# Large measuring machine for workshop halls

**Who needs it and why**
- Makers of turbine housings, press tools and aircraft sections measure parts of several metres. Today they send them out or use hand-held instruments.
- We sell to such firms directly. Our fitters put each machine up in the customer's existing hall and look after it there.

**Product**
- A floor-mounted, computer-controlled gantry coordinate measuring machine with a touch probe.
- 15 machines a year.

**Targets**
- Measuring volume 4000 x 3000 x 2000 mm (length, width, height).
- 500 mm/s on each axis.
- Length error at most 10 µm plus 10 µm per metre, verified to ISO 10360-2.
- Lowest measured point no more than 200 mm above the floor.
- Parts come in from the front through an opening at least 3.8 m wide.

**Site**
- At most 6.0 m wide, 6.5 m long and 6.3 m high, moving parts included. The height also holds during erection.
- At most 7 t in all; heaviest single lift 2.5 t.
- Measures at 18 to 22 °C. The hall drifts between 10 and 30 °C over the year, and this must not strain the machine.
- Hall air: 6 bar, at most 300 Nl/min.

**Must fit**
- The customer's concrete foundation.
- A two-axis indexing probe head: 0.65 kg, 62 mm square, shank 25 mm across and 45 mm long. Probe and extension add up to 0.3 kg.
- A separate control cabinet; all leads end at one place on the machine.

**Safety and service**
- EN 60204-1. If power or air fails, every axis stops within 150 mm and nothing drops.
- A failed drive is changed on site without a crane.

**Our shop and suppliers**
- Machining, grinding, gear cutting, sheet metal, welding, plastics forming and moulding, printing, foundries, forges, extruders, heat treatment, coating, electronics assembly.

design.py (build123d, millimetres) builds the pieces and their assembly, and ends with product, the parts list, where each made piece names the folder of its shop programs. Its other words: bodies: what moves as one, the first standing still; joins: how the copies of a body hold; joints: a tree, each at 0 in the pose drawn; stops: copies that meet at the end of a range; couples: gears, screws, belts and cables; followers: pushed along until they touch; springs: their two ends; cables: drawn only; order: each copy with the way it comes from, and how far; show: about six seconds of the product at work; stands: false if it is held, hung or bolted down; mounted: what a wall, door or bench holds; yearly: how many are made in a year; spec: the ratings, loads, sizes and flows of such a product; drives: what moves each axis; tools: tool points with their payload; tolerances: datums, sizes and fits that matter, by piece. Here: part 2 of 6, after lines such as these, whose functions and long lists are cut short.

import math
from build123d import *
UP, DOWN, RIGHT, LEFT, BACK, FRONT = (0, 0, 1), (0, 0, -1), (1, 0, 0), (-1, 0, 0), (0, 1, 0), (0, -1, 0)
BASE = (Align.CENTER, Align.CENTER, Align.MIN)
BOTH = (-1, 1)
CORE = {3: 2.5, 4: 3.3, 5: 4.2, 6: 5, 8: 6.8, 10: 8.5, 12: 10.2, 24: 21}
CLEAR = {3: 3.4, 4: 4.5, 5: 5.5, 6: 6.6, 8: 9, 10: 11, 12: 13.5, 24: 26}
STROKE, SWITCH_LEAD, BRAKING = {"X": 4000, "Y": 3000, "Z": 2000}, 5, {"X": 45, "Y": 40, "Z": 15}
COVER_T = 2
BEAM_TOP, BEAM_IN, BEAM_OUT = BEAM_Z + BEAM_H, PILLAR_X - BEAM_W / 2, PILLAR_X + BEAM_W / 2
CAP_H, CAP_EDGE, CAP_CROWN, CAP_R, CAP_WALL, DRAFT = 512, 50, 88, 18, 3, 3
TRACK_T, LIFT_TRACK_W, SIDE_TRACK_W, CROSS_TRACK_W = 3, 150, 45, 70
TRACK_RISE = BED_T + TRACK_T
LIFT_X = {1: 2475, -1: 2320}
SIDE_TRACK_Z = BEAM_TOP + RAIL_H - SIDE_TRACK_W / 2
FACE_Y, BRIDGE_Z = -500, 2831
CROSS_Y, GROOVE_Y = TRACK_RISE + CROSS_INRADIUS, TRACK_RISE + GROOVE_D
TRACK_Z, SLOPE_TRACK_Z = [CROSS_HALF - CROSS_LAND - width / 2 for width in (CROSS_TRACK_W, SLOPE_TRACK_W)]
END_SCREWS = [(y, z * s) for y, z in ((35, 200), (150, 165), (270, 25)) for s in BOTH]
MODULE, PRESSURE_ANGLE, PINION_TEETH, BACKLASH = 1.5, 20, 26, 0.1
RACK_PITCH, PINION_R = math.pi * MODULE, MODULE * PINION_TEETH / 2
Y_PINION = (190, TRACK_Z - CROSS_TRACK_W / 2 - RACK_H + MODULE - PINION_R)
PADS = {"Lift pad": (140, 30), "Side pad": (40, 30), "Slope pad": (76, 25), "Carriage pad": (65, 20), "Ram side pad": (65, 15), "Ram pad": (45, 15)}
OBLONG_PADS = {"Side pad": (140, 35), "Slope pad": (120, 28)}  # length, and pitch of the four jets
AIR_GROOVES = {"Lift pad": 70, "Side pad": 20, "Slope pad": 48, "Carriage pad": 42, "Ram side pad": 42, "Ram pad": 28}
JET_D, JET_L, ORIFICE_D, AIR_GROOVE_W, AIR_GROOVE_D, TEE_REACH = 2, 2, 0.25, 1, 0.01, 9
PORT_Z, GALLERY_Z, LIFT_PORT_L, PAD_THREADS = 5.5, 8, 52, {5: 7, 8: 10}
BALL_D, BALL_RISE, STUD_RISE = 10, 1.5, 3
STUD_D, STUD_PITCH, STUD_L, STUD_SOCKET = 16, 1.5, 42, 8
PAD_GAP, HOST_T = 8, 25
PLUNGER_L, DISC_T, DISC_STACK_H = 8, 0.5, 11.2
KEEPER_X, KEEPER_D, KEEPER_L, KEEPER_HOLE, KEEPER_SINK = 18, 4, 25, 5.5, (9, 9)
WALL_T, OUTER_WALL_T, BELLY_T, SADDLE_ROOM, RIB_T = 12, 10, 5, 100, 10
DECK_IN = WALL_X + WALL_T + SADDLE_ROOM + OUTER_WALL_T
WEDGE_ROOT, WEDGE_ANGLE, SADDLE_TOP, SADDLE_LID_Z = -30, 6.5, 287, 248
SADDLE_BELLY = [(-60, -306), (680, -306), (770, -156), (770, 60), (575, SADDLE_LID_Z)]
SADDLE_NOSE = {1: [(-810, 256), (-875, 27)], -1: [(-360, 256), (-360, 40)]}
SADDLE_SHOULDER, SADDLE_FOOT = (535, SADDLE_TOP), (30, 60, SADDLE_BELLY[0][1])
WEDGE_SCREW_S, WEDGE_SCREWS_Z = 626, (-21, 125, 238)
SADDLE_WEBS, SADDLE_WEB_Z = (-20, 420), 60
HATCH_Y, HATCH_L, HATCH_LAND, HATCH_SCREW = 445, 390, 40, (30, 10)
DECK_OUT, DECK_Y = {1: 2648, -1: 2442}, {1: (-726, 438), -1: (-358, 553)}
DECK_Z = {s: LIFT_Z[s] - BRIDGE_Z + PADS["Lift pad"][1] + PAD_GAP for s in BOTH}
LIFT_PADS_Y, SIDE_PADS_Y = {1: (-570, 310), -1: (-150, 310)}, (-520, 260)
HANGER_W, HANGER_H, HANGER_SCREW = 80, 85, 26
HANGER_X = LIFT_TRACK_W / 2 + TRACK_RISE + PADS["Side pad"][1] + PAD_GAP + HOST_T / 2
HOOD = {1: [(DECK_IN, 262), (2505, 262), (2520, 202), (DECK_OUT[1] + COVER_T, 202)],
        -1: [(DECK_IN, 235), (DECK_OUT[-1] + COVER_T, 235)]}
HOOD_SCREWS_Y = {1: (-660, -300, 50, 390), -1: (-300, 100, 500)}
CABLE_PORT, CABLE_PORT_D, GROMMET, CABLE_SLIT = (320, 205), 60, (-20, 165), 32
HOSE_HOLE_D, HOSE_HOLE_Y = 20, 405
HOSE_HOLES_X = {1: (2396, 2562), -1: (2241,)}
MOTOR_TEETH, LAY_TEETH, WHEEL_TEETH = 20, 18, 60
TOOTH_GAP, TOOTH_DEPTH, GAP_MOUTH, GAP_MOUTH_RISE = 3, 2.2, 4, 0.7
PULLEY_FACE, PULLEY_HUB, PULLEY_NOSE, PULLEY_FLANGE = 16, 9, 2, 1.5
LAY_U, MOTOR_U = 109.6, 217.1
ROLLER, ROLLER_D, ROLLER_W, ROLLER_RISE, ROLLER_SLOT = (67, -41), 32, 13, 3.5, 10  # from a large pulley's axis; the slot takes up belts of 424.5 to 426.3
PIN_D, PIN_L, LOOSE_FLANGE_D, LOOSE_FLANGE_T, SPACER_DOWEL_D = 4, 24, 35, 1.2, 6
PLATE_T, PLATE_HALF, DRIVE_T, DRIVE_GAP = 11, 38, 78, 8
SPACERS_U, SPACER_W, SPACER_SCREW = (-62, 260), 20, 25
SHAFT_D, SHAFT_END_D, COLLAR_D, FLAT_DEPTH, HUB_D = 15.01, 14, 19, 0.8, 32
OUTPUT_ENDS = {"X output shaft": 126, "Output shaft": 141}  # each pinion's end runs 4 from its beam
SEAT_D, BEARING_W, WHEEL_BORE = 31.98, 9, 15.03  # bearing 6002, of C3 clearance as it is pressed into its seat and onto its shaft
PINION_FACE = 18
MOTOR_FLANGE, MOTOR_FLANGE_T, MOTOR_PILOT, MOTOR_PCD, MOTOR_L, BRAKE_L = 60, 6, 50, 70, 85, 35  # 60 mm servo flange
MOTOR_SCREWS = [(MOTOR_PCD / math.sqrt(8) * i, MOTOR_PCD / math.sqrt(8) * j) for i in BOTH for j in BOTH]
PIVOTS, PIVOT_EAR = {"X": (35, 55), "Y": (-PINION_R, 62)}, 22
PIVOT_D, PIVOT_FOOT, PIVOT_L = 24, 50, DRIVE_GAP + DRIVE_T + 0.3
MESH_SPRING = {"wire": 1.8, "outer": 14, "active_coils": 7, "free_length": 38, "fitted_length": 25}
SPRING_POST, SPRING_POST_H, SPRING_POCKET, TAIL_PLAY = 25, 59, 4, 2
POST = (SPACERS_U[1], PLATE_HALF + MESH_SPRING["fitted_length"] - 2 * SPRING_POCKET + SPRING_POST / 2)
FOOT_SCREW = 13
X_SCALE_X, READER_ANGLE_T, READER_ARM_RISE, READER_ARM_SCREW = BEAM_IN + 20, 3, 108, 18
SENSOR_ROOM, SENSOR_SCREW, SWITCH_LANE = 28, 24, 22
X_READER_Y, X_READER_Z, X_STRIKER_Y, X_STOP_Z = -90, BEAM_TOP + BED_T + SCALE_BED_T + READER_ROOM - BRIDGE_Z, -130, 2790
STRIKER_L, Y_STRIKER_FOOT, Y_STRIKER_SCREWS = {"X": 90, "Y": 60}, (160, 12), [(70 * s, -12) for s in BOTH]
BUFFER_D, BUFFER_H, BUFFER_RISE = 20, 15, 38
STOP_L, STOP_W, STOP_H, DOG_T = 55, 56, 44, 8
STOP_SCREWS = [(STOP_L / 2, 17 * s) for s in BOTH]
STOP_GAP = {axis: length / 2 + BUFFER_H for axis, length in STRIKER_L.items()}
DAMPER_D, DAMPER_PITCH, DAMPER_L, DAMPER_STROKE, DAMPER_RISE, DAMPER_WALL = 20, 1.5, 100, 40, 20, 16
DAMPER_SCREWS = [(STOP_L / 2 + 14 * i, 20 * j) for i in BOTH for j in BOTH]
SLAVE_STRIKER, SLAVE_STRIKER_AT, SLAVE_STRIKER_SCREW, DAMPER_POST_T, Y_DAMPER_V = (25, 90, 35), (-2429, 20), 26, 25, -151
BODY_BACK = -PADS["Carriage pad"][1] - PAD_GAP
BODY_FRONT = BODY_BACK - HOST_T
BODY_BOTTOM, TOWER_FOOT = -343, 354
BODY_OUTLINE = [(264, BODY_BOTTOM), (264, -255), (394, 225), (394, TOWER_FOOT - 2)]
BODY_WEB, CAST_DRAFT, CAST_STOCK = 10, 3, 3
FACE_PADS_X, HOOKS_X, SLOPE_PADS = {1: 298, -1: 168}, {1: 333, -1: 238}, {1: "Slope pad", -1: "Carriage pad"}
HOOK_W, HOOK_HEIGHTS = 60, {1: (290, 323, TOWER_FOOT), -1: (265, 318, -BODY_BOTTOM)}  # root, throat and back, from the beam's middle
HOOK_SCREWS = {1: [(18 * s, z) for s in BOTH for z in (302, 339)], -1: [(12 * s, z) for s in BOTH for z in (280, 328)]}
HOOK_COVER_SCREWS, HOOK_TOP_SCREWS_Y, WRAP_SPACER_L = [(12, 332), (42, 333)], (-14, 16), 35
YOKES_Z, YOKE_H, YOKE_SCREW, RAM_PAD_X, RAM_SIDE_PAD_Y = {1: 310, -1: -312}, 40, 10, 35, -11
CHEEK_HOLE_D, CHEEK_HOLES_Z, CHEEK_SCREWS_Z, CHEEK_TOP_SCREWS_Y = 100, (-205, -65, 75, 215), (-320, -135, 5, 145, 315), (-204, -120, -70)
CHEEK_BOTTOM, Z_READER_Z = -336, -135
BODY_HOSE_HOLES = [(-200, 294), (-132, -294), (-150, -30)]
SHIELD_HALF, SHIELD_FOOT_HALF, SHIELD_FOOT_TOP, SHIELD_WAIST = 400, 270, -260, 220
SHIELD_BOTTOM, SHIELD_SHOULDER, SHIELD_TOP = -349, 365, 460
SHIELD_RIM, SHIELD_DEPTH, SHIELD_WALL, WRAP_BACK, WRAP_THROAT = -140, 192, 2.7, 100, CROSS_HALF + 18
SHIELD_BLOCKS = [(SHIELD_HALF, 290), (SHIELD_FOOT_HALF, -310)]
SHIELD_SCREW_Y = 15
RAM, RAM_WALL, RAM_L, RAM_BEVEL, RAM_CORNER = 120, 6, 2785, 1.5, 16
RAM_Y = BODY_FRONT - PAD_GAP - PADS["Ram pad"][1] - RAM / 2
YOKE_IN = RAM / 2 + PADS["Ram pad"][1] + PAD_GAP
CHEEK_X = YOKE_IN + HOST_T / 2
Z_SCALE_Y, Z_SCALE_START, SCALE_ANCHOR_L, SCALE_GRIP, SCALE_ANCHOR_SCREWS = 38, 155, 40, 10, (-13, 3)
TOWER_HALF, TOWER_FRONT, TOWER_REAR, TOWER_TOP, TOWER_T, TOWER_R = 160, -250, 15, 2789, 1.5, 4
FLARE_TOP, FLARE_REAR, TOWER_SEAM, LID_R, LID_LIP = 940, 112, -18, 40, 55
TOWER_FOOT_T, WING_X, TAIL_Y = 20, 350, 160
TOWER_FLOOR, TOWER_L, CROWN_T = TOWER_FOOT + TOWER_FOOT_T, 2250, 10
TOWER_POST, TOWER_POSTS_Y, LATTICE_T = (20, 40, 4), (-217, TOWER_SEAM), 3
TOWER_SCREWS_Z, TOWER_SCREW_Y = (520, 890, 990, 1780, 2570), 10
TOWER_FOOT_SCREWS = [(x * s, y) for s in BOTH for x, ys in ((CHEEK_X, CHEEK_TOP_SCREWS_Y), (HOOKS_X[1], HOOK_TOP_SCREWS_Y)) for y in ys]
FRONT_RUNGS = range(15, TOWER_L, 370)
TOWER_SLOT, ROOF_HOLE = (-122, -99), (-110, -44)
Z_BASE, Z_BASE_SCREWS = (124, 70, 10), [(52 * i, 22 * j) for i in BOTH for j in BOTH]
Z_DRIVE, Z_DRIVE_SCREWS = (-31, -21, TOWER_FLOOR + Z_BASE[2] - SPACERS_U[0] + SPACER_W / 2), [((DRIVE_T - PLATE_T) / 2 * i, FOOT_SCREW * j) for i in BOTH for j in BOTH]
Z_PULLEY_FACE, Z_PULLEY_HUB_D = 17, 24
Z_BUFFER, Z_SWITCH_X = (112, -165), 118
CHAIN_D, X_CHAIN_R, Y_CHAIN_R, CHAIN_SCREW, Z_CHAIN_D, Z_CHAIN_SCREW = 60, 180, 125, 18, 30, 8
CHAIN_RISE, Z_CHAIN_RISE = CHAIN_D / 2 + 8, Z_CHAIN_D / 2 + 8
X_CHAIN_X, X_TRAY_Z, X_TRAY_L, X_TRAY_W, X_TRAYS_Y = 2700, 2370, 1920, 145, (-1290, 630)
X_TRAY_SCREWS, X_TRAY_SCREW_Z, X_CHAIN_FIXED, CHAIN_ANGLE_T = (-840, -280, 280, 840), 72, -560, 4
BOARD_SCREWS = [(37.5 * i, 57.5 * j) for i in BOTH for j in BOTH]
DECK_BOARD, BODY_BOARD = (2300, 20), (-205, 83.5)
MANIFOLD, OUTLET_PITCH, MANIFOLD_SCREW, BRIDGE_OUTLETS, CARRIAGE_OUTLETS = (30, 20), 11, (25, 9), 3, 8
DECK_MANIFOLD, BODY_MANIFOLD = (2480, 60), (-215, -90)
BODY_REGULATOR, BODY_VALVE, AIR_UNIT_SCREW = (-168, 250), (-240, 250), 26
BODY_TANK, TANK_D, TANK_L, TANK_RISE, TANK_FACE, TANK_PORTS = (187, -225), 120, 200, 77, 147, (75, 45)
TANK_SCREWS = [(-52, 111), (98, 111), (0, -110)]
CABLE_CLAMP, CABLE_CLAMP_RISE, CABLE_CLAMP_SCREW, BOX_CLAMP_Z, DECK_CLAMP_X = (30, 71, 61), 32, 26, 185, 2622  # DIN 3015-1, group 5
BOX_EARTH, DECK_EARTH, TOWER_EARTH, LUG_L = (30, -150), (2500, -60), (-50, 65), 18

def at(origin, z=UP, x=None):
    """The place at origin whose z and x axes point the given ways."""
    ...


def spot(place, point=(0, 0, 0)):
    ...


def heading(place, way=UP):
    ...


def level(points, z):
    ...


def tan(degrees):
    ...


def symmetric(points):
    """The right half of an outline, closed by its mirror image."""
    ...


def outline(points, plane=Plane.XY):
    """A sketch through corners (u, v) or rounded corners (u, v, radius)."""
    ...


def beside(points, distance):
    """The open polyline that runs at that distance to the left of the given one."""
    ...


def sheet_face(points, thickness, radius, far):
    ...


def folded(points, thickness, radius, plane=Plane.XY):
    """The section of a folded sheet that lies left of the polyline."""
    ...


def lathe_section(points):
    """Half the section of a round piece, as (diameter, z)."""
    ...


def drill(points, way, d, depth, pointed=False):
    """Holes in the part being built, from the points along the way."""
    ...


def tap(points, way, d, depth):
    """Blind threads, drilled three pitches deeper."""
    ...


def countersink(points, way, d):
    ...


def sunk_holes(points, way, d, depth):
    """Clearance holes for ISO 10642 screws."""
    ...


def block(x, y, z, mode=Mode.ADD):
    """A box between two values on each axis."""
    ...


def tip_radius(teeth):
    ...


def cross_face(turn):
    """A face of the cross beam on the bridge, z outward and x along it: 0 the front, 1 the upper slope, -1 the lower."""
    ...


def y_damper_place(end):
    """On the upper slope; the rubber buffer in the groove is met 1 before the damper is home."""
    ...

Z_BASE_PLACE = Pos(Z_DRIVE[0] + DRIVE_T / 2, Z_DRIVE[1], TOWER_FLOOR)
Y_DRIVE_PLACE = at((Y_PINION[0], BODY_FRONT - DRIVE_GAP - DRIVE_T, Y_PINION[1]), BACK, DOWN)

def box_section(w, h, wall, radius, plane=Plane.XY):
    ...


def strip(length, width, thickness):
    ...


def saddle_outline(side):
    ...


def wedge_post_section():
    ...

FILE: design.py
def make_wedge_post():
    # Ties the wedge plate to the outer wall near the front lift pad
    turn = Rot(0, 0, WEDGE_ANGLE)
    with BuildPart() as post:
        extrude(outline(wedge_post_section(), Plane.XY.offset(SADDLE_LID_Z)), WEDGE_SCREWS_Z[0] - 12 - SADDLE_LID_Z)
        tap([spot(turn, (0, -WEDGE_SCREW_S, z)) for z in WEDGE_SCREWS_Z], heading(turn, RIGHT), 6, 16)
    return post.part


def outer_wall(side):
    window = [(5, -280, 30), (665, -280, 30), (700, -150, 30), (480, 42, 30), (5, 42, 30)]  # the drive's way in
    with BuildPart() as wall:
        extrude(outline(saddle_outline(side), Plane.YZ), OUTER_WALL_T / 2, both=True)
        extrude(outline(window, Plane.YZ), OUTER_WALL_T, both=True, mode=Mode.SUBTRACT)
        block((-OUTER_WALL_T, OUTER_WALL_T), (HATCH_Y - HATCH_L / 2, HATCH_Y + HATCH_L / 2), (SADDLE_BELLY[0][1], -250), Mode.SUBTRACT)
        reader = [(X_READER_Y + s * READER_ARM_SCREW, X_READER_Z + READER_ARM_RISE) for s in BOTH]
        for points, d in (([p for p in END_SCREWS if p[1] > 100], 30), ([CABLE_PORT], CABLE_PORT_D), (reader, 5)):
            drill([(-OUTER_WALL_T / 2, y, z) for y, z in points], RIGHT, d, OUTER_WALL_T)
    return wall.part


def make_master_outer_wall():
    return outer_wall(1)


def make_slave_outer_wall():
    return outer_wall(-1)


def belly(side):
    with BuildPart() as band:
        extrude(folded([SADDLE_NOSE[side][1], SADDLE_BELLY[0], (HATCH_Y - HATCH_L / 2, SADDLE_BELLY[0][1])], BELLY_T, 8, Plane.YZ), SADDLE_ROOM / 2, both=True)
        drill([SADDLE_FOOT], UP, 6, BELLY_T)
        if side == 1:
            with Locations(Pos(0.15 - SADDLE_ROOM / 2, WEDGE_ROOT, 0) * Rot(0, 0, WEDGE_ANGLE)):
                block((-200, 0), (-1000, 10), (-400, 400), Mode.SUBTRACT)
    return band.part


def make_master_belly():
    return belly(1)


def make_slave_belly():
    return belly(-1)


def make_rear_belly():
    with BuildPart() as band:
        extrude(folded([(HATCH_Y + HATCH_L / 2, SADDLE_BELLY[0][1]), *SADDLE_BELLY[1:]], BELLY_T, 8, Plane.YZ), SADDLE_ROOM / 2, both=True)
    return band.part


def hatch_screws():
    return [(i * HATCH_SCREW[0], j * (HATCH_L / 2 - HATCH_SCREW[1]), 0) for i in BOTH for j in BOTH]


def make_belly_hatch():
    # With its motor off, the drive is let down through here while the bridge stays on its tracks
    with BuildPart() as hatch:
        block((1 - SADDLE_ROOM / 2, SADDLE_ROOM / 2 + OUTER_WALL_T), (1 - HATCH_L / 2, HATCH_L / 2 - 1), (0, BELLY_T))
        sunk_holes(hatch_screws(), UP, 5, BELLY_T)
    return hatch.part


def make_hatch_land():
    with BuildPart() as land:
        Box(SADDLE_ROOM, HATCH_LAND, RIB_T, align=BASE)
        drill([(s * HATCH_SCREW[0], -HATCH_SCREW[1], 0) for s in BOTH], UP, 5, RIB_T)
    return land.part


def saddle_lid(side):
    half, front, rear = SADDLE_ROOM / 2, SADDLE_NOSE[side][0][0], SADDLE_BELLY[-1][0] - 8
    wedge = [(-half, WEDGE_ROOT), ((WEDGE_ROOT - front) * tan(WEDGE_ANGLE) - half, front)]
    with BuildPart() as lid:
        extrude(outline([(half, front), (half, rear), (-half, rear), *(wedge if side == 1 else [(-half, front)])]), BELLY_T)
    return lid.part


def make_master_lid():
    return saddle_lid(1)


def make_slave_lid():
    return saddle_lid(-1)


def make_saddle_web():
    return strip(SADDLE_ROOM, RIB_T, SADDLE_LID_Z - SADDLE_WEB_Z)


def deck(side):
    """Carries the lift pads' studs; x counts from the saddle's wall"""
    def places(points):
        return [(side * (x - DECK_IN), y, 0) for x, y in points]

    edge = side * (DECK_OUT[side] - DECK_IN)
    with BuildPart() as plate:
        block((0, edge), DECK_Y[side], (0, HOST_T))
        block((0, side * 64), (X_READER_Y - 36, X_READER_Y + 60), (0, HOST_T), Mode.SUBTRACT)  # the reader is lifted out through here
        drill(places((LIFT_X[side], y) for y in LIFT_PADS_Y[side]), UP, STUD_D, HOST_T)
        drill(places((x, HOSE_HOLE_Y) for x in HOSE_HOLES_X[side]), UP, HOSE_HOLE_D, HOST_T)
        tap([(edge, y, HOST_T / 2) for y in HOOD_SCREWS_Y[side]], (-side, 0, 0), 4, 10)
        if side == 1:
            hangers = [(LIFT_X[1] + i * HANGER_X, y + j * HANGER_SCREW) for y in SIDE_PADS_Y for i in BOTH for j in BOTH]
            striker = [(BEAM_OUT + BUFFER_RISE, X_STRIKER_Y + j * HANGER_SCREW) for j in BOTH]
            drill(places(hangers + striker), UP, CLEAR[8], HOST_T)
            tap([(DECK_BOARD[0] - DECK_IN + x, DECK_BOARD[1] + y, HOST_T) for x, y in BOARD_SCREWS], DOWN, 3, 10)
            tap([(DECK_MANIFOLD[0] - DECK_IN + s * MANIFOLD_SCREW[0], DECK_MANIFOLD[1] + MANIFOLD_SCREW[1], HOST_T) for s in BOTH], DOWN, 5, 12)
            tap([(DECK_EARTH[0] - DECK_IN, DECK_EARTH[1], HOST_T)], DOWN, 5, 13)
            tap([(DECK_CLAMP_X - DECK_IN, GROMMET[0] + s * CABLE_CLAMP_SCREW, HOST_T) for s in BOTH], DOWN, 6, 12)
        else:
            drill(places((-SLAVE_STRIKER_AT[0], SLAVE_STRIKER_AT[1] + s * SLAVE_STRIKER_SCREW) for s in BOTH), UP, CLEAR[8], HOST_T)
    return plate.part


def make_master_deck():
    return deck(1)


def make_slave_deck():
    return deck(-1)


def make_deck_rib():
    with BuildPart() as rib:
        extrude(outline([(12, 0), (255, 0), (255, 15), (30, 115), (0, 115), (0, 12)], Plane.XZ), RIB_T / 2, both=True)
    return rib.part


def make_pad_hanger():
    with BuildPart() as hanger:
        block((-HOST_T / 2, HOST_T / 2), (-HANGER_W / 2, HANGER_W / 2), (-HANGER_H, 0))
        stud_holes("Pad hanger")
        tap([(0, s * HANGER_SCREW, 0) for s in BOTH], DOWN, 8, 18)
    return hanger.part


def make_reader_arm():
    # Its slots set the X reader's gap of 0.8
    reach = X_SCALE_X - DECK_IN
    with BuildPart() as arm:
        extrude(folded([(0, READER_ARM_RISE + 16), (0, 0), (reach + 10, 0)], READER_ANGLE_T, READER_ANGLE_T, Plane.XZ), 30, both=True)
        with BuildSketch(Plane.YZ), Locations(*[(s * READER_ARM_SCREW, READER_ARM_RISE) for s in BOTH]):
            SlotCenterToCenter(6, CLEAR[5], rotation=90)
        extrude(amount=READER_ANGLE_T, mode=Mode.SUBTRACT)
        drill([(reach, s * SENSOR_SCREW, 0) for s in BOTH], UP, 3, READER_ANGLE_T)
    return arm.part


def x_chain_seat():
    """The height on the bridge of the face that the X chain's moving end hangs from."""
    return X_TRAY_Z + COVER_T + 2 * (X_CHAIN_R + CHAIN_RISE) - BRIDGE_Z


def make_x_striker():
    # Meets the master beam's dampers and carries the limit switches and the chain
    half, lane = BUFFER_RISE - SENSOR_ROOM, X_STOP_Z - BRIDGE_Z - DECK_Z[1]
    with BuildPart() as striker:
        block((-half, half), (-STRIKER_L["X"] / 2, STRIKER_L["X"] / 2), (lane - 32, 0))
        tap([(0, s * HANGER_SCREW, 0) for s in BOTH], DOWN, 8, 18)
        tap([(-half, i * SENSOR_SCREW, lane + j * SWITCH_LANE) for i in BOTH for j in BOTH], RIGHT, 3, 8)
        tap([(half, s * CHAIN_SCREW, x_chain_seat() + 28 - DECK_Z[1]) for s in BOTH], LEFT, 5, 11)
    return striker.part


def make_slave_striker():
    with BuildPart() as striker:  # hangs under the deck and meets the slave beam's dampers
        Box(*SLAVE_STRIKER, align=(Align.CENTER, Align.CENTER, Align.MAX))
        tap([(0, s * SLAVE_STRIKER_SCREW, 0) for s in BOTH], DOWN, 8, 18)
    return striker.part


def make_chain_angle():
    reach = X_CHAIN_X - DECK_OUT[1]
    with BuildPart() as angle:
        extrude(folded([(0, 40), (0, 0), (reach + 38, 0)], CHAIN_ANGLE_T, CHAIN_ANGLE_T, Plane.XZ), 30, both=True)
        drill([(0, s * CHAIN_SCREW, 28) for s in BOTH], RIGHT, CLEAR[5], CHAIN_ANGLE_T)
        drill([(reach + s * CHAIN_SCREW, 0, 0) for s in BOTH], UP, 4, CHAIN_ANGLE_T)
    return angle.part


def hood_line(side):
    line = [(DECK_OUT[side] + COVER_T, DECK_Z[side]), *reversed(HOOD[side])]
    return [(side * (x - DECK_IN), z - DECK_Z[side]) for x, z in line][::side]


def hood(side):
    front, rear = DECK_Y[side]
    edge = side * (DECK_OUT[side] - DECK_IN)
    with BuildPart() as cover:
        extrude(folded(hood_line(side), COVER_T, 4, Plane.XZ.offset(-rear - COVER_T - 1)), rear - front + 2 * COVER_T + 2)
        drill([(edge, y, HOST_T / 2) for y in HOOD_SCREWS_Y[side]], (side, 0, 0), CLEAR[4], COVER_T)
        if side == 1:
            drill([(edge, GROMMET[0], GROMMET[1] - DECK_Z[1])], RIGHT, 44, COVER_T)  # for the grommet, slit so that the hood lifts off the cables
            block((edge, edge + COVER_T), (GROMMET[0] - CABLE_SLIT / 2, GROMMET[0] + CABLE_SLIT / 2), (0, GROMMET[1] - DECK_Z[1]), Mode.SUBTRACT)
    return cover.part


def make_master_hood():
    return hood(1)


def make_slave_hood():
    return hood(-1)


def hood_cheek(side):
    edge = sheet_face(hood_line(side), COVER_T, 4, 1)[::side]
    low, apron = BEAM_TOP + 22 - BRIDGE_Z - DECK_Z[side], side * (LIFT_X[1] - LIFT_TRACK_W / 2 - 15 - DECK_IN)
    with BuildPart() as cheek:
        extrude(outline([*edge, (0, low), (apron, low), (apron, 0)], Plane.XZ), COVER_T / 2, both=True)
    return cheek.part


def make_master_hood_cheek():
    return hood_cheek(1)


def make_slave_hood_cheek():
    return hood_cheek(-1)


# ---------------------------------------------------------------- air bearings

def ball_seat(rise):
    """The mouth of a 90 degree seat that holds the ball's centre so far above its face."""
    return 2 * (BALL_D / math.sqrt(2) - rise)


def jets(kind):
    if kind in OBLONG_PADS:
        return [(OBLONG_PADS[kind][1] * (k - 1.5), 0) for k in range(4)]
    return [(0, s * AIR_GROOVES[kind] / 2) for s in BOTH]


def air_grooves(kind):
    """They spread the jets' air over the pad's face: a ring, or a spine with a rib at each jet."""
    across = AIR_GROOVES[kind]
    with BuildSketch() as sketch:
        if kind in OBLONG_PADS:
            SlotCenterToCenter(2 * jets(kind)[-1][0], AIR_GROOVE_W)
            with Locations(*jets(kind)):
                SlotCenterToCenter(across, AIR_GROOVE_W, rotation=90)
        else:
            Circle((across + AIR_GROOVE_W) / 2)
            Circle((across - AIR_GROOVE_W) / 2, mode=Mode.SUBTRACT)
    return sketch.sketch


def air_ways(kind):
    """The drillings that feed a pad's jets, each as its mouth, the way out of it, its thread and its depth. The first is the port; the others are plugged."""
    half = PADS[kind][0] / 2
    if kind in OBLONG_PADS:
        end = OBLONG_PADS[kind][0] / 2
        return [((0, half, GALLERY_Z), BACK, 5, half), *[((s * end, 0, GALLERY_Z), (s, 0, 0), 8, end) for s in BOTH]]
    if kind == "Lift pad":
        return [((0, half, GALLERY_Z), BACK, 5, LIFT_PORT_L), ((0, -half, GALLERY_Z), FRONT, 8, 2 * half - LIFT_PORT_L)]
    return [((0, half, PORT_Z), BACK, 5, half + AIR_GROOVES[kind] / 2 + JET_D)]


def air_pad(kind, kept=True):
    """Its face, lapped flat to 1 micron after anodising, on z = 0, and its port toward +y."""
    width, thickness = PADS[kind]
    with BuildPart() as pad:
        with BuildSketch():
            RectangleRounded(OBLONG_PADS[kind][0], width, 5) if kind in OBLONG_PADS else Circle(width / 2)
        extrude(amount=thickness)
        extrude(air_grooves(kind), AIR_GROOVE_D, mode=Mode.SUBTRACT)
        countersink([(0, 0, thickness)], DOWN, ball_seat(BALL_RISE))
        drill([(0, 0, thickness)], DOWN, 4, 4.5, pointed=True)  # holds the grease of the seat, which is coined with a ball
        for mouth, outward, d, depth in air_ways(kind):
            drill([mouth], -Vector(outward), CORE[d], depth, pointed=True)
            drill([mouth], -Vector(outward), d, PAD_THREADS[d])
        drill(level(jets(kind), 0), UP, JET_D, mouth[2])
        if kept:
            tap([(s * KEEPER_X, 0, thickness) for s in BOTH], DOWN, 3, 8)
    return pad.part


def make_lift_pad():
    return air_pad("Lift pad", kept=False)


def make_side_pad():
    return air_pad("Side pad")


def make_carriage_pad():
    return air_pad("Carriage pad")


def make_slope_pad():
    return air_pad("Slope pad")


def make_ram_side_pad():
    return air_pad("Ram side pad")


def make_ram_pad():
    return air_pad("Ram pad")


def stud_mouths(piece):
    """Where the pads' studs enter a piece: z outward, x toward the keepers."""
    def behind(kind, places):
        return [place * Pos(0, 0, PADS[kind][1] + PAD_GAP + HOST_T) for place in places]

    return {
        "Master deck": [Pos(LIFT_X[1] - DECK_IN, y, HOST_T) for y in LIFT_PADS_Y[1]],
        "Slave deck": [Pos(DECK_IN - LIFT_X[-1], y, HOST_T) for y in LIFT_PADS_Y[-1]],
        "Pad hanger": [at((HOST_T / 2, 0, SIDE_TRACK_Z - BRIDGE_Z - DECK_Z[1]), RIGHT, BACK)],
        "Carriage body": behind("Carriage pad", [face_pad_place(s, k) for s in BOTH for k in BOTH]) + behind("Ram pad", [ram_pad_place(k, BACK, s) for s in BOTH for k in BOTH]),
        "Upper hook": behind(SLOPE_PADS[1], [slope_pad_place(1)]),
        "Carriage hook": behind(SLOPE_PADS[-1], [slope_pad_place(-1)]),
        "Left cheek": behind("Ram side pad", [ram_pad_place(k, LEFT) for k in BOTH]),
        "Right cheek": behind("Ram side pad", [ram_pad_place(k, RIGHT) for k in BOTH]),
        "Ram yoke": behind("Ram pad", [Pos(0, -RAM_Y, -YOKES_Z[1]) * ram_pad_place(1, FRONT, s) for s in BOTH]),
    }[piece]


def stud_holes(piece):
    """Each stud's thread, between the loose holes of two shoulder screws that keep its pad from falling and turning."""
    for mouth in stud_mouths(piece):
        inward, keepers = heading(mouth, DOWN), [spot(mouth, (s * KEEPER_X, 0, 0)) for s in BOTH]
        drill([spot(mouth)], inward, STUD_D, HOST_T)
        drill(keepers, inward, KEEPER_HOLE, HOST_T)
        drill(keepers, inward, *KEEPER_SINK, pointed=True)


def stud_blank():
    with BuildPart() as stud:
        revolve(lathe_section([(0, 0), (STUD_D - 2, 0), (STUD_D, 1), (STUD_D, STUD_L - 1), (STUD_D - 2, STUD_L), (0, STUD_L)]), Axis.Z)
        drill([(0, 0, STUD_L)], DOWN, STUD_SOCKET, STUD_SOCKET + 3, pointed=True)
        with BuildSketch(Plane.XY.offset(STUD_L)):
            RegularPolygon(STUD_SOCKET / 2 + 0.05, 6, major_radius=False)
        extrude(amount=-STUD_SOCKET, mode=Mode.SUBTRACT)
    return stud.part


def make_pad_stud():
    with BuildPart() as stud:
        add(stud_blank())
        countersink([(0, 0, 0)], UP, ball_seat(STUD_RISE))
    return stud.part


def make_preload_stud():
    with BuildPart() as stud:
        add(stud_blank())
        drill([(0, 0, 0)], UP, BALL_D + 0.2, PLUNGER_L + DISC_STACK_H)
    return stud.part


def make_plunger():
    with BuildPart() as plunger:
        revolve(lathe_section([(0, 0), (BALL_D, 0), (BALL_D, PLUNGER_L - 0.3), (BALL_D - 0.6, PLUNGER_L), (0, PLUNGER_L)]), Axis.Z)
        countersink([(0, 0, 0)], UP, ball_seat(STUD_RISE))
    return plunger.part


# ---------------------------------------------------------------- stops

def make_stop_block():
    with BuildPart() as stop:
        with BuildSketch():
            RectangleRounded(STOP_L, STOP_W, 6, align=(Align.MIN, Align.CENTER))
        extrude(amount=STOP_H)
        drill(level(STOP_SCREWS, 0), UP, CLEAR[6], STOP_H)
        drill(level(STOP_SCREWS, STOP_H), DOWN, 11, 7)
        tap([(0, 0, BUFFER_RISE - DOG_T)], RIGHT, 6, 14)
    return stop.part


def damper_block(rise):
    height = rise + DAMPER_WALL
    with BuildPart() as holder:
        with BuildSketch():
            RectangleRounded(STOP_L, STOP_W, 6, align=(Align.MIN, Align.CENTER))
        extrude(amount=height)
        drill(level(DAMPER_SCREWS, 0), UP, CLEAR[6], height)
        drill(level(DAMPER_SCREWS, height), DOWN, 11, 7)
        drill([(0, 0, rise)], RIGHT, DAMPER_D, STOP_L)
    return holder.part


def make_damper_block():
    return damper_block(DAMPER_RISE)


def make_tall_damper_block():
    return damper_block(BUFFER_RISE - DOG_T)


def trip_dog(axis, screws):
    """Its tongue passes 1.5 from a limit switch, which is then three times its range from the beam behind"""
    half, tongue = STOP_W / 2, STOP_GAP[axis] + BRAKING[axis]
    with BuildPart() as dog:
        extrude(outline([(STOP_L, -half, 6), (STOP_L, half, 6), (-tongue, half, 2), (-tongue, 2 * SWITCH_LANE - half, 2), (0, 2 * SWITCH_LANE - half, 2), (0, -half, 6)]), DOG_T)
        drill(level(screws, 0), UP, CLEAR[6], DOG_T)
    return dog.part


def make_x_trip_dog():
    return trip_dog("X", DAMPER_SCREWS)


def make_y_trip_dog():
    return trip_dog("Y", STOP_SCREWS)


# ---------------------------------------------------------------- drives

def drive_plate(motor, swings):
    """x from the output shaft toward the motor. A plate that swings has ears for both X drives' pivots and the Y drive's; the others stand on their end."""
    def edge(first, last):
        reach = max(first[1], last[1]) + PIVOT_EAR
        ear = [(first[0] - 34, PLATE_HALF, 12), (first[0] - 17, reach, 14), (last[0] + 17, reach, 14), (last[0] + 34, PLATE_HALF, 12)]
        return [(nose, PLATE_HALF, 3), *(ear if swings else []), (tail, PLATE_HALF, 3)]

    nose, tail = SPACERS_U[0] - SPACER_W / 2, SPACERS_U[1] + SPACER_W / 2
    shafts, ties = [(0, 0), (LAY_U, 0)], [(u, s * SPACER_SCREW) for u in SPACERS_U for s in BOTH]
    inside, inward = (PLATE_T, DOWN) if motor else (0, UP)
    with BuildPart() as plate:
        extrude(outline([*edge(PIVOTS["X"], PIVOTS["X"]), *[(u, -v, r) for u, v, r in reversed(edge(PIVOTS["Y"], PIVOTS["X"]))]]), PLATE_T)
        for width, mode in ((26, Mode.ADD), (CLEAR[8], Mode.SUBTRACT)):
            with BuildSketch(), Locations((shafts[motor][0] + ROLLER[0], ROLLER[1])):
                SlotCenterToCenter(ROLLER_SLOT, width, rotation=90)
            extrude(amount=PLATE_T, mode=mode)
        drill(level(shafts, 0), UP, 28, PLATE_T)
        drill(level(shafts, inside), inward, SEAT_D, BEARING_W)
        countersink(level(shafts, inside), inward, SEAT_D + 1)
        drill(level(ties, 0), UP, CLEAR[5], PLATE_T)
        drill([(u, 0, 0) for u in SPACERS_U], UP, SPACER_DOWEL_D, PLATE_T)
        if motor:
            drill([(MOTOR_U, 0, 0)], UP, MOTOR_PILOT, PLATE_T)
            drill([(MOTOR_U + u, v, 0) for u, v in MOTOR_SCREWS], UP, 5, PLATE_T)
        if swings:
            drill([(PIVOTS[axis][0], s * PIVOTS[axis][1], 0) for axis, s in (("X", 1), ("X", -1), ("Y", -1))], UP, PIVOT_D, PLATE_T)
        else:
            tap([(nose, s * FOOT_SCREW, PLATE_T / 2) for s in BOTH], RIGHT, 5, 12)
    return plate.part


def make_motor_plate():
    return drive_plate(motor=True, swings=True)


def make_output_plate():
    return drive_plate(motor=False, swings=True)


def make_z_motor_plate():
    return drive_plate(motor=True, swings=False)


def make_z_output_plate():
    return drive_plate(motor=False, swings=False)


def make_drive_spacer():
    height = DRIVE_T - 2 * PLATE_T
    with BuildPart() as spacer:
        with BuildSketch():
            RectangleRounded(SPACER_W, 2 * PLATE_HALF, 1)
        extrude(amount=height)
        for z, way in ((0, UP), (height, DOWN)):
            tap([(0, s * SPACER_SCREW, z) for s in BOTH], way, 5, 11)
        drill([(0, 0, 0)], UP, SPACER_DOWEL_D, height)
        for s in BOTH:
            drill([(0, s * PLATE_HALF, height / 2)], (0, -s, 0), MESH_SPRING["outer"] + 1, SPRING_POCKET)
    return spacer.part


def pin_hole(z):
    """Along y through a shaft or a hub, for an ISO 8752 spring pin."""
    drill([(0, -HUB_D, z)], BACK, PIN_D, 2 * HUB_D)


def make_lay_shaft():
    start, end, middle = PLATE_T - BEARING_W, DRIVE_T - PLATE_T + BEARING_W, DRIVE_T / 2
    with BuildPart() as shaft:
        revolve(lathe_section([(0, start), (SHAFT_D - 1, start), (SHAFT_D, start + 0.5), (SHAFT_D, middle - 1), (COLLAR_D, middle - 1),
                               (COLLAR_D, middle + 1), (SHAFT_D, middle + 1), (SHAFT_D, end - 0.5), (SHAFT_D - 1, end), (0, end)]), Axis.Z)
        for s in BOTH:
            pin_hole(middle + s * (1 + PULLEY_HUB / 2))
    return shaft.part

def output_shaft(end):
    start, shoulder, seat = PLATE_T - BEARING_W, end - PINION_FACE - PULLEY_HUB, SHAFT_END_D - 0.02
    with BuildPart() as shaft:
        revolve(lathe_section([(0, start), (SHAFT_D - 1, start), (SHAFT_D, start + 0.5), (SHAFT_D, PLATE_T), (COLLAR_D, PLATE_T),
                               (COLLAR_D, DRIVE_T / 2 + 1), (SHAFT_D, DRIVE_T / 2 + 1), (SHAFT_D, DRIVE_T), (SHAFT_D - 0.1, DRIVE_T + 1),
                               (SHAFT_D - 0.1, shoulder), (seat, shoulder), (seat, end - 0.5), (seat - 1, end), (0, end)]), Axis.Z)
        pin_hole(DRIVE_T / 2 + 1 + PULLEY_HUB / 2)
        pin_hole(shoulder + PULLEY_HUB / 2)
    return shaft.part


def make_output_shaft():
    return output_shaft(OUTPUT_ENDS["Output shaft"])


def make_x_output_shaft():
    return output_shaft(OUTPUT_ENDS["X output shaft"])


def hub_bore(bore, length):
    """The inside of a wheel's section, with a lead-in at each end."""
    return [(bore + 1, length), (bore, length - 0.5), (bore, 0.5), (bore + 1, 0)]


def gap_circles(teeth):
    """A gap's round floor and its flared mouth, each as the diameter and the distance from the axis."""
    return [(TOOTH_GAP, tip_radius(teeth) - TOOTH_DEPTH + TOOTH_GAP / 2), (GAP_MOUTH, tip_radius(teeth) + GAP_MOUTH_RISE)]


def tooth_gaps(teeth, face, start=PULLEY_HUB):
    with BuildSketch(Plane.XY.offset(start)) as gaps:
        for d, radius in gap_circles(teeth):
            with PolarLocations(radius, teeth):
                Circle(d / 2)
    extrude(gaps.sketch, face, mode=Mode.SUBTRACT)


def pulley(teeth, bore, pinned=True):
    """HTD 5M, its hub on z = 0. Unless it is pinned, a set screw toward +x bears on the motor's flat."""
    tip, face = 2 * tip_radius(teeth), PULLEY_HUB + PULLEY_FACE
    flange = max(round(tip) + 4, HUB_D)
    hub = [(HUB_D, 0), (HUB_D, PULLEY_HUB - PULLEY_FLANGE), (flange, PULLEY_HUB - PULLEY_FLANGE)] if flange > HUB_D else [(HUB_D, 0)]
    with BuildPart() as wheel:
        revolve(lathe_section([*hub, (flange, PULLEY_HUB), (tip, PULLEY_HUB), (tip, face), (COLLAR_D, face), (COLLAR_D, face + PULLEY_NOSE),
                               *hub_bore(bore, face + PULLEY_NOSE)]), Axis.Z)
        tooth_gaps(teeth, PULLEY_FACE)
        if pinned:
            pin_hole(PULLEY_HUB / 2)
        else:
            drill([(0, 0, PULLEY_HUB / 2)], RIGHT, 4, HUB_D / 2)
    return wheel.part


def make_small_pulley():
    return pulley(MOTOR_TEETH, SHAFT_END_D, pinned=False)


def make_lay_pulley():
    return pulley(LAY_TEETH, WHEEL_BORE)


def make_large_pulley():
    return pulley(WHEEL_TEETH, WHEEL_BORE)


def make_z_pulley():
    tip, face = 2 * tip_radius(MOTOR_TEETH), PULLEY_HUB + Z_PULLEY_FACE
    with BuildPart() as wheel:
        revolve(lathe_section([(Z_PULLEY_HUB_D, 0), (Z_PULLEY_HUB_D, PULLEY_HUB), (tip, PULLEY_HUB), (tip, face), (Z_PULLEY_HUB_D, face),
                               (Z_PULLEY_HUB_D, face + PULLEY_NOSE), *hub_bore(SHAFT_END_D, face + PULLEY_NOSE)]), Axis.Z)
        tooth_gaps(MOTOR_TEETH, Z_PULLEY_FACE)
        pin_hole(PULLEY_HUB / 2)
    return wheel.part


def make_lay_flange():
    return ring(COLLAR_D + 0.3, LOOSE_FLANGE_D, LOOSE_FLANGE_T)


def make_z_pulley_flange():
    return ring(Z_PULLEY_HUB_D + 0.3, LOOSE_FLANGE_D, LOOSE_FLANGE_T)


def make_roller_stud():
    # A 3002 bearing on it runs on the belt's back
    end = ROLLER_RISE + ROLLER_W
    with BuildPart() as stud:
        revolve(lathe_section([(8, 0), (COLLAR_D, 0), (COLLAR_D, ROLLER_RISE), (SHAFT_D, ROLLER_RISE), (SHAFT_D, end - 0.5), (SHAFT_D - 1, end), (8, end)]), Axis.Z)
    return stud.part


def pinion_blank():
    tip, length = 2 * (PINION_R + MODULE), PULLEY_HUB + PINION_FACE
    return [(HUB_D, 0), (HUB_D, PULLEY_HUB), (tip, PULLEY_HUB), (tip, length), *hub_bore(SHAFT_END_D, length)]


def make_pinion():
    base = PINION_R * math.cos(math.radians(PRESSURE_ANGLE))

    def involute(r):
        angle = math.acos(min(1, base / r))
        return math.tan(angle) - angle

    def flank(r, side):
        half_gap = (RACK_PITCH / 2 + BACKLASH) / (2 * PINION_R) - involute(PINION_R) + involute(r)
        return r * math.cos(half_gap), side * r * math.sin(half_gap)

    root, beyond = PINION_R - 1.25 * MODULE, PINION_R + MODULE + 0.3
    with BuildSketch() as gap:
        with BuildLine():
            for s in BOTH:
                Spline(*[flank(base + (beyond - base) * k / 4, s) for k in range(5)])
            Polyline(flank(base, -1), flank(root, -1), flank(root, 1), flank(base, 1))
            Line(flank(beyond, -1), flank(beyond, 1))
        make_face()
    with BuildPart() as pinion:
        revolve(lathe_section(pinion_blank()), Axis.Z)
        with BuildSketch(Plane.XY.offset(PULLEY_HUB)):
            with PolarLocations(0, PINION_TEETH, start_angle=180 / PINION_TEETH):
                add(gap.sketch)
        extrude(amount=PINION_FACE, dir=UP, mode=Mode.SUBTRACT)
        pin_hole(PULLEY_HUB / 2)
    return pinion.part


def make_pivot_sleeve():
    # An X pinion overhangs its foot by 125, which makes 120 N m at the motor's peak. The drive's faced plates float 0.3 on it
    seat = PIVOT_D - 0.04
    with BuildPart() as sleeve:
        revolve(lathe_section([(CLEAR[10], 0), (PIVOT_FOOT, 0), (PIVOT_FOOT, DRIVE_GAP), (seat - 1, DRIVE_GAP), (seat - 1, DRIVE_GAP + 2), (seat, DRIVE_GAP + 2),
                               (seat, PIVOT_L - 0.5), (seat - 1, PIVOT_L), (CLEAR[10], PIVOT_L)]), Axis.Z)
    return sleeve.part


def make_spring_post():
    # Its face stops the drive's tail, so that the pinion can leave the rack by 0.5 at most
    face, floor = POST[1] - PLATE_HALF - TAIL_PLAY, SPRING_POST / 2 - SPRING_POCKET
    with BuildPart() as post:
        block((-SPRING_POST / 2, face), (-SPRING_POST / 2, SPRING_POST / 2), (0, SPRING_POST_H))
        drill([(0, 0, 0)], UP, CLEAR[8], SPRING_POST_H)
        drill([(face, 0, DRIVE_GAP + DRIVE_T / 2)], LEFT, MESH_SPRING["outer"] + 1, face - floor)
    return post.part


def ring(bore, outer, height):
    with BuildPart() as tube:
        Cylinder(outer / 2, height, align=BASE)
        drill([(0, 0, 0)], UP, bore, height)
    return tube.part


def coil(spring):
    return ring(spring["outer"] - 2 * spring["wire"], spring["outer"], spring["fitted_length"])


def make_mesh_spring():
    return coil(MESH_SPRING)


# ---------------------------------------------------------------- carriage

def body_pockets():
    """The hollows between the casting's rim and ribs."""
    right = [[(150, -165), (255, -165), (268, -115), (150, -115)], [(120, -65), (282, -65), (302, 10), (120, 10)],
             [(120, 42), (311, 42), (332, 120), (120, 120)], [(285, 162), (343, 162), (358, 215), (285, 215)],
             [(120, 272), (280, 272), (280, 333), (120, 333)]]
    middle = [symmetric([(76, low), (76, high)]) for low, high in ((-284, -170), (-154, -20), (-4, 132), (148, 282))]
    return [*middle, *right, *[[(-x, z) for x, z in pocket] for pocket in right]]


def carriage_casting():
    """As cast, its parting behind the back face."""
    parting, top = Plane.XZ.offset(-BODY_BACK - CAST_STOCK), Plane.XZ.offset(-BODY_FRONT + CAST_STOCK)
    with BuildPart() as casting:
        extrude(outline([(x, z, 10) for x, z in symmetric(BODY_OUTLINE)], parting), HOST_T + 2 * CAST_STOCK, taper=CAST_DRAFT / 2)
        for pocket in body_pockets():
            extrude(outline([(x, z, 12) for x, z in pocket], top), BODY_WEB - HOST_T - CAST_STOCK, taper=CAST_DRAFT, mode=Mode.SUBTRACT)
        fillet(casting.edges().filter_by(lambda e: abs(e.center().Y - BODY_BACK + BODY_WEB) < 0.01), 4)
    return casting.part


def face_pad_place(side, level):
    """On the cross beam's upper (1) or lower (-1) front track. An upper pad's port looks toward the ram, a lower one's down."""
    return at((side * FACE_PADS_X[level], 0, level * TRACK_Z), FRONT, (0, 0, side) if level > 0 else LEFT)


def slope_pad_place(level):
    """On a slope's track, as for the upper hook, with its port toward the beam's edge."""
    return cross_face(1) * at((0, -SLOPE_TRACK_Z if level > 0 else -TRACK_Z, TRACK_RISE), UP, LEFT)


def ram_pad_place(level, way, side=0):
    """On the ram's face that looks that way, with its port toward the other set of pads."""
    beside_middle = Vector(side * RAM_PAD_X, 0 if side else RAM_SIDE_PAD_Y, 0)
    return at(Vector(0, RAM_Y, YOKES_Z[level]) + Vector(way) * RAM / 2 + beside_middle, way, Vector(0, 0, -level).cross(Vector(way)))


def make_carriage_body():
    def front(points):
        return [(x, BODY_FRONT, z) for x, z in points]

    hooks = [(s * HOOKS_X[k] + x, k * z) for s in BOTH for k in BOTH for x, z in HOOK_SCREWS[k]]
    cheeks = [(s * CHEEK_X, z) for s in BOTH for z in CHEEK_SCREWS_Z]
    units = [(x + s * AIR_UNIT_SCREW, z) for x, z in (BODY_REGULATOR, BODY_VALVE) for s in BOTH]
    manifold = [(BODY_MANIFOLD[0] + s * MANIFOLD_SCREW[0], BODY_MANIFOLD[1] + MANIFOLD_SCREW[1]) for s in BOTH]
    tank = [(BODY_TANK[0] + x, BODY_TANK[1] + z) for x, z in TANK_SCREWS]
    with BuildPart() as body:
        add(carriage_casting())
        block((-500, 500), (BODY_BACK, 0), (-500, 500), Mode.SUBTRACT)
        block((-500, 500), (BODY_FRONT - 2 * CAST_STOCK, BODY_FRONT), (-500, 500), Mode.SUBTRACT)
        stud_holes("Carriage body")
        drill(front(hooks + cheeks), BACK, CLEAR[8], HOST_T)
        drill(front(BODY_HOSE_HOLES), BACK, HOSE_HOLE_D, HOST_T)
        drill(front([Y_PINION]), BACK, 50, HOST_T)
        for (u, v), d in ((PIVOTS["Y"], 10), (POST, 8)):
            drill([spot(Y_DRIVE_PLACE, (u, -v, DRIVE_T + DRIVE_GAP))], BACK, d, HOST_T)
        drill(front(Y_STRIKER_SCREWS), BACK, CLEAR[5], HOST_T)
        tap(front(units + manifold + tank), BACK, 5, 12)
        tap(front((BODY_BOARD[0] + x, BODY_BOARD[1] + z) for x, z in BOARD_SCREWS), BACK, 3, 10)
    return body.part


def carriage_hook(piece, level):
    """Reaches over the cross beam's edge and carries a pad's stud square to the slope"""
    pad, inner, (root, throat, back) = slope_pad_place(level), PADS[SLOPE_PADS[level]][1] + PAD_GAP, HOOK_HEIGHTS[level]
    tip_in, tip_out = [spot(pad, (0, -20, h))[1:] for h in (inner, inner + HOST_T)]
    corners = [(BODY_BACK, root), (-6, root, 3), (-6, throat, 9), (tip_in[0] - (throat - tip_in[1]) / tan(30), throat, 9), (*tip_in, 3), (*tip_out, 3),
               (tip_out[0] - (back - tip_out[1]) / tan(30), back, 10), (BODY_BACK, back)]
    with BuildPart() as hook:
        extrude(outline(corners, Plane.YZ), HOOK_W / 2, both=True)
        stud_holes(piece)
        tap([(x, BODY_BACK, z) for x, z in HOOK_SCREWS[level] if z > throat], BACK, 8, 18)
        drill([(x, BODY_BACK, z) for x, z in HOOK_SCREWS[level] if z < throat], BACK, 8, -BODY_BACK)
        for s in BOTH:
            tap([(s * HOOK_W / 2, y, z) for y, z in HOOK_COVER_SCREWS], (-s, 0, 0), 4, 10)
        if level > 0:
            tap([(0, y, back) for y in HOOK_TOP_SCREWS_Y], DOWN, 8, 18)
    return hook.part


def make_upper_hook():
    # Its pad carries 1650 N at rest and 2400 at the Y drive's peak with the ram up, on 8 microns of air
    return carriage_hook("Upper hook", 1)


def make_carriage_hook():
    return carriage_hook("Carriage hook", -1)


def cheek(piece, side):
    """With the body, the two cheeks make a deep channel that holds both sets of the ram's pads in line and carries the tower"""
    x, front = side * CHEEK_X, RAM_Y - YOKE_IN
    with BuildPart() as plate:
        block((x - HOST_T / 2, x + HOST_T / 2), (front, BODY_FRONT), (CHEEK_BOTTOM, TOWER_FOOT))
        drill([(x - HOST_T / 2, RAM_Y, z) for z in CHEEK_HOLES_Z], RIGHT, CHEEK_HOLE_D, HOST_T)
        stud_holes(piece)
        tap([(x, BODY_FRONT, z) for z in CHEEK_SCREWS_Z], FRONT, 8, 18)
        tap([(x, front, z + s * YOKE_SCREW) for z in YOKES_Z.values() for s in BOTH], BACK, 8, 18)
        tap([(x, y, TOWER_FOOT) for y in CHEEK_TOP_SCREWS_Y], DOWN, 8, 18)
        if side < 0:
            tap([(-YOKE_IN, RAM_Y + Z_SCALE_Y, Z_READER_Z + s * SENSOR_SCREW) for s in BOTH], LEFT, 3, 8)
    return plate.part


def make_left_cheek():
    return cheek("Left cheek", -1)


def make_right_cheek():
    return cheek("Right cheek", 1)


def make_ram_yoke():
    # About the ram's axis. It joins the cheeks once the ram has gone in between them
    out = YOKE_IN + HOST_T
    with BuildPart() as yoke:
        block((-out, out), (-out, -YOKE_IN), (-YOKE_H / 2, YOKE_H / 2))
        stud_holes("Ram yoke")
        drill([(i * CHEEK_X, -out, j * YOKE_SCREW) for i in BOTH for j in BOTH], BACK, CLEAR[8], HOST_T)
    return yoke.part


def make_y_striker():
    # Runs in the beam's groove with the reader and both limit switches; unscrewed beside the ram, it slides out along the groove
    height = GROOVE_Y - SENSOR_ROOM - BODY_BACK
    with BuildPart() as striker:
        with Locations((0, 0, -height)):
            Box(STRIKER_L["Y"], 60, height, align=BASE)
            Box(Y_STRIKER_FOOT[0], 60, Y_STRIKER_FOOT[1], align=BASE)
        drill([(x, -z, -height) for x, z in Y_STRIKER_SCREWS], UP, 5, Y_STRIKER_FOOT[1])
        tap([(s * SENSOR_SCREW, k * SWITCH_LANE, 0) for s in BOTH for k in (-1, 0, 1)], DOWN, 3, 8)
    return striker.part


def shield_plan(half, face_half, depth, z, inset):
    """A level section of the shield: drafted side, rounded shoulder, raised face."""
    side = half - 45 * tan(DRAFT)
    line = symmetric([(-half - 10 * tan(DRAFT), 10), (-side, -45), (-(0.65 * side + 0.35 * face_half) - 6, -0.58 * depth), (-face_half - 5, 22 - depth), (-face_half, -depth)])
    radii = [(), (20 - inset,), (90 - inset,), (5 + inset,), (9 - inset,)]
    return outline([(*p, *r) for p, r in zip(beside(line, inset), radii + radii[::-1])], Plane.XY.offset(z))


def shield_arch(y, inset):
    """The limits of the shield's top and bottom at that depth."""
    rise, shrink = SHIELD_TOP - SHIELD_SHOULDER, inset - y * tan(DRAFT)
    radius = (SHIELD_HALF ** 2 + rise ** 2) / (2 * rise)
    with BuildSketch(Plane.XZ.offset(-y)) as sketch:
        with Locations((0, SHIELD_TOP - radius)):
            Circle(radius - shrink)
        with Locations((0, SHIELD_BOTTOM + shrink)):
            Rectangle(1000, 1000, align=(Align.CENTER, Align.MIN), mode=Mode.INTERSECT)
    return sketch.sketch


def shield_form(inset, beyond=0):
    """The shield's outside, or the tool that lies so far inside it and runs on beyond the rim at y = 0."""
    lean = (SHIELD_HALF - SHIELD_FOOT_HALF) / (SHIELD_WAIST - SHIELD_FOOT_TOP)
    rows = [(SHIELD_WAIST, 268, SHIELD_DEPTH), (-70, 200, SHIELD_DEPTH - 9), (-360, 132, SHIELD_DEPTH - 36)]
    plans = [shield_plan(SHIELD_HALF - lean * (SHIELD_WAIST - z), face, depth, z, inset) for z, face, depth in rows]
    foot = beside(symmetric([(-SHIELD_FOOT_HALF - 10 * tan(DRAFT), 10), (-SHIELD_FOOT_HALF + 50 * tan(DRAFT), -50)]), inset)
    with BuildPart() as form:
        loft(plans)
        extrude(plans[0], SHIELD_TOP - SHIELD_WAIST + 10)
        extrude(outline([foot[0], (*foot[1], 12 - inset), (*foot[2], 12 - inset), foot[3]], Plane.XY.offset(rows[-1][0])), 130)
        loft([shield_arch(beyond, inset), shield_arch(-SHIELD_DEPTH - 10, inset)], ruled=True, mode=Mode.INTERSECT)
        sole, *_, crown = form.faces().filter_by(lambda f: abs(f.normal_at().Z) > 0.9).sort_by(Axis.Z)
        for face in (crown, sole):
            fillet(face.edges().filter_by(lambda e: e.center().Y < -1), 8 - 0.8 * inset)
    return form.part


def make_shield():
    with BuildPart() as shield:
        add(shield_form(0))
        add(shield_form(SHIELD_WALL), mode=Mode.SUBTRACT)
        for half, front, z in shield_notches():
            block((-half, half), (front, 1), z, Mode.SUBTRACT)
    return shield.part


def shield_notches():
    """For the tower and for the ram: half the width, the front edge, and the heights between which the wall is cut."""
    return [(TOWER_HALF + 2, TOWER_FRONT - 2 - SHIELD_RIM, (SHIELD_TOP - 40, SHIELD_TOP + 5)),
            (RAM / 2 + 18, RAM_Y - RAM / 2 - 5 - SHIELD_RIM, (SHIELD_BOTTOM - 5, SHIELD_BOTTOM + 15))]


def make_shield_block():
    # Glued inside the shield's rim; the wrap is screwed to it
    corners = [(-COVER_T, 28), (-18, 28), (-18, -24), (-SHIELD_WALL - 24 * tan(DRAFT), -24), (-SHIELD_WALL, 0), (-COVER_T, 8)]
    with BuildPart() as lug:
        extrude(outline(corners), 10, both=True)
        drill([(0, SHIELD_SCREW_Y, 0)], LEFT, 3.1, 18)
    return lug.part


def wrap_line():
    """The right wrap's outside, from the middle of the bottom to the tower."""
    rise = SHIELD_TOP - SHIELD_SHOULDER
    arch = [(x, SHIELD_TOP - rise * (x / SHIELD_HALF) ** 2) for x in (SHIELD_HALF, 280, TOWER_HALF + 2)]
    return [(0.5, SHIELD_BOTTOM), (SHIELD_FOOT_HALF, SHIELD_BOTTOM), (SHIELD_FOOT_HALF, SHIELD_FOOT_TOP), (SHIELD_HALF, SHIELD_WAIST), *arch]


def make_right_wrap():
    window = [(BODY_BACK + 4, WRAP_THROAT, 6), (WRAP_BACK, WRAP_THROAT)]
    with BuildPart() as wrap:
        extrude(folded(wrap_line(), COVER_T, 3, Plane.XZ.offset(-WRAP_BACK)), WRAP_BACK - SHIELD_RIM - 0.5)
        extrude(outline([*window, *[(p[0], -p[1], *p[2:]) for p in reversed(window)]], Plane.YZ), 2 * SHIELD_HALF, mode=Mode.SUBTRACT)
        half, _, z = shield_notches()[1]
        block((0, half), (SHIELD_RIM, RAM_Y + RAM / 2 + 5), z, Mode.SUBTRACT)
        for k, (x, z) in zip((1, -1), SHIELD_BLOCKS):
            drill([(x, SHIELD_RIM + SHIELD_SCREW_Y, z), *[(x, y, k * h) for y, h in HOOK_COVER_SCREWS]], LEFT, CLEAR[4], COVER_T)
    return wrap.part


def make_left_wrap():
    with BuildPart() as wrap:
        add(make_right_wrap())
        mirror(about=Plane.YZ, mode=Mode.REPLACE)
    return wrap.part


def make_upper_wrap_back():
    edge = sheet_face(wrap_line(), COVER_T, 3, 1)[4:]
    with BuildPart() as back:
        extrude(outline([(SHIELD_HALF - COVER_T, WRAP_THROAT + 2), *edge, (edge[-1][0], WRAP_THROAT + 2)], Plane.XZ), COVER_T / 2, both=True)
    return back.part


def make_lower_wrap_back():
    edge = sheet_face(wrap_line(), COVER_T, 3, 1)[:2]
    with BuildPart() as back:
        extrude(outline([*edge, (edge[1][0], -WRAP_THROAT - 2), (edge[0][0], -WRAP_THROAT - 2)], Plane.XZ), COVER_T / 2, both=True)
    return back.part


# ---------------------------------------------------------------- tower

def tower_edge(rear):
    half = TOWER_HALF - TOWER_T
    return [(half, TOWER_FRONT + 5, 6), (half, rear, 6)]


def make_z_drive_base():
    # The Z drive comes out of the tower's back on it
    with BuildPart() as base:
        with BuildSketch():
            RectangleRounded(*Z_BASE[:2], 6)
        extrude(amount=Z_BASE[2])
        drill(level(Z_BASE_SCREWS, 0), UP, CLEAR[6], Z_BASE[2])
        sunk_holes(level(Z_DRIVE_SCREWS, 0), UP, 5, Z_BASE[2])
    return base.part


def make_tower_foot():
    # Open to the front for the ram. It lies on both cheeks, its wings on the upper hooks, and its tail carries the dampers' post
    (front, rear), gap = tower_edge(FLARE_REAR - 12), YOKE_IN - 3
    wing = [(front[0], -170, 20), (WING_X, BODY_FRONT, 6), (WING_X, 30, 6), (front[0], 45, 10)]
    with BuildPart() as foot:
        extrude(outline(symmetric([(gap, RAM_Y + gap, 10), (gap, front[1], 3), front, *wing, rear, (55, rear[1], 10), (36, TAIL_Y, 6)])), TOWER_FOOT_T)
        with BuildSketch(), Locations(TOWER_SLOT):
            RectangleRounded(26, 46, 5)
        extrude(amount=TOWER_FOOT_T, mode=Mode.SUBTRACT)
        drill(level(TOWER_FOOT_SCREWS, 0), UP, CLEAR[8], TOWER_FOOT_T)
        drill(level([Z_BUFFER, *[spot(Z_BASE_PLACE, p)[:2] for p in Z_BASE_SCREWS]], 0), UP, 6, TOWER_FOOT_T)
        drill(level([TOWER_EARTH], 0), UP, 5, TOWER_FOOT_T)
    return foot.part


def y_damper_line():
    """The y and z of the Y dampers' axis."""
    return spot(y_damper_place(1), (0, 0, DAMPER_RISE))[1:]


def make_damper_post():
    return strip(STRIKER_L["Y"], DAMPER_POST_T, round(TOWER_FOOT - y_damper_line()[1]) + 8)


def make_tower_post():
    width, depth, wall = TOWER_POST
    with BuildPart() as post:
        extrude(box_section(width, depth, wall, 1), TOWER_L)
        drill([(width / 2, s * TOWER_SCREW_Y, z - TOWER_FLOOR) for z in TOWER_SCREWS_Z for s in BOTH], LEFT, 4, wall)
        for s in BOTH:
            drill([(0, s * depth / 2, z) for z in FRONT_RUNGS], (0, -s, 0), 4, wall)
    return post.part


def lattice(half, inner, rungs):
    """A panel with two triangular windows between each pair of rungs, their diagonals zigzagging."""
    with BuildPart() as panel:
        extrude(outline([(-half, 0), (half, 0), (half, TOWER_L), (-half, TOWER_L)], Plane.XZ), LATTICE_T / 2, both=True)
        for k, (low, high) in enumerate(zip(rungs, rungs[1:])):
            for x, near, far in ((inner * (-1) ** k, low + 15, high - 45), (-inner * (-1) ** k, high - 15, low + 45)):
                extrude(outline([(-x, near, 8), (x, near, 8), (x, far, 8)], Plane.XZ), LATTICE_T, both=True, mode=Mode.SUBTRACT)
    return panel.part


def make_face_lattice():
    with BuildPart() as panel:  # the tower's back, open at its foot for the Z drive
        add(lattice(150, 110, range(435, TOWER_L, 360)))
        block((-120, 120), (-LATTICE_T, LATTICE_T), (0, 420), Mode.SUBTRACT)
    return panel.part
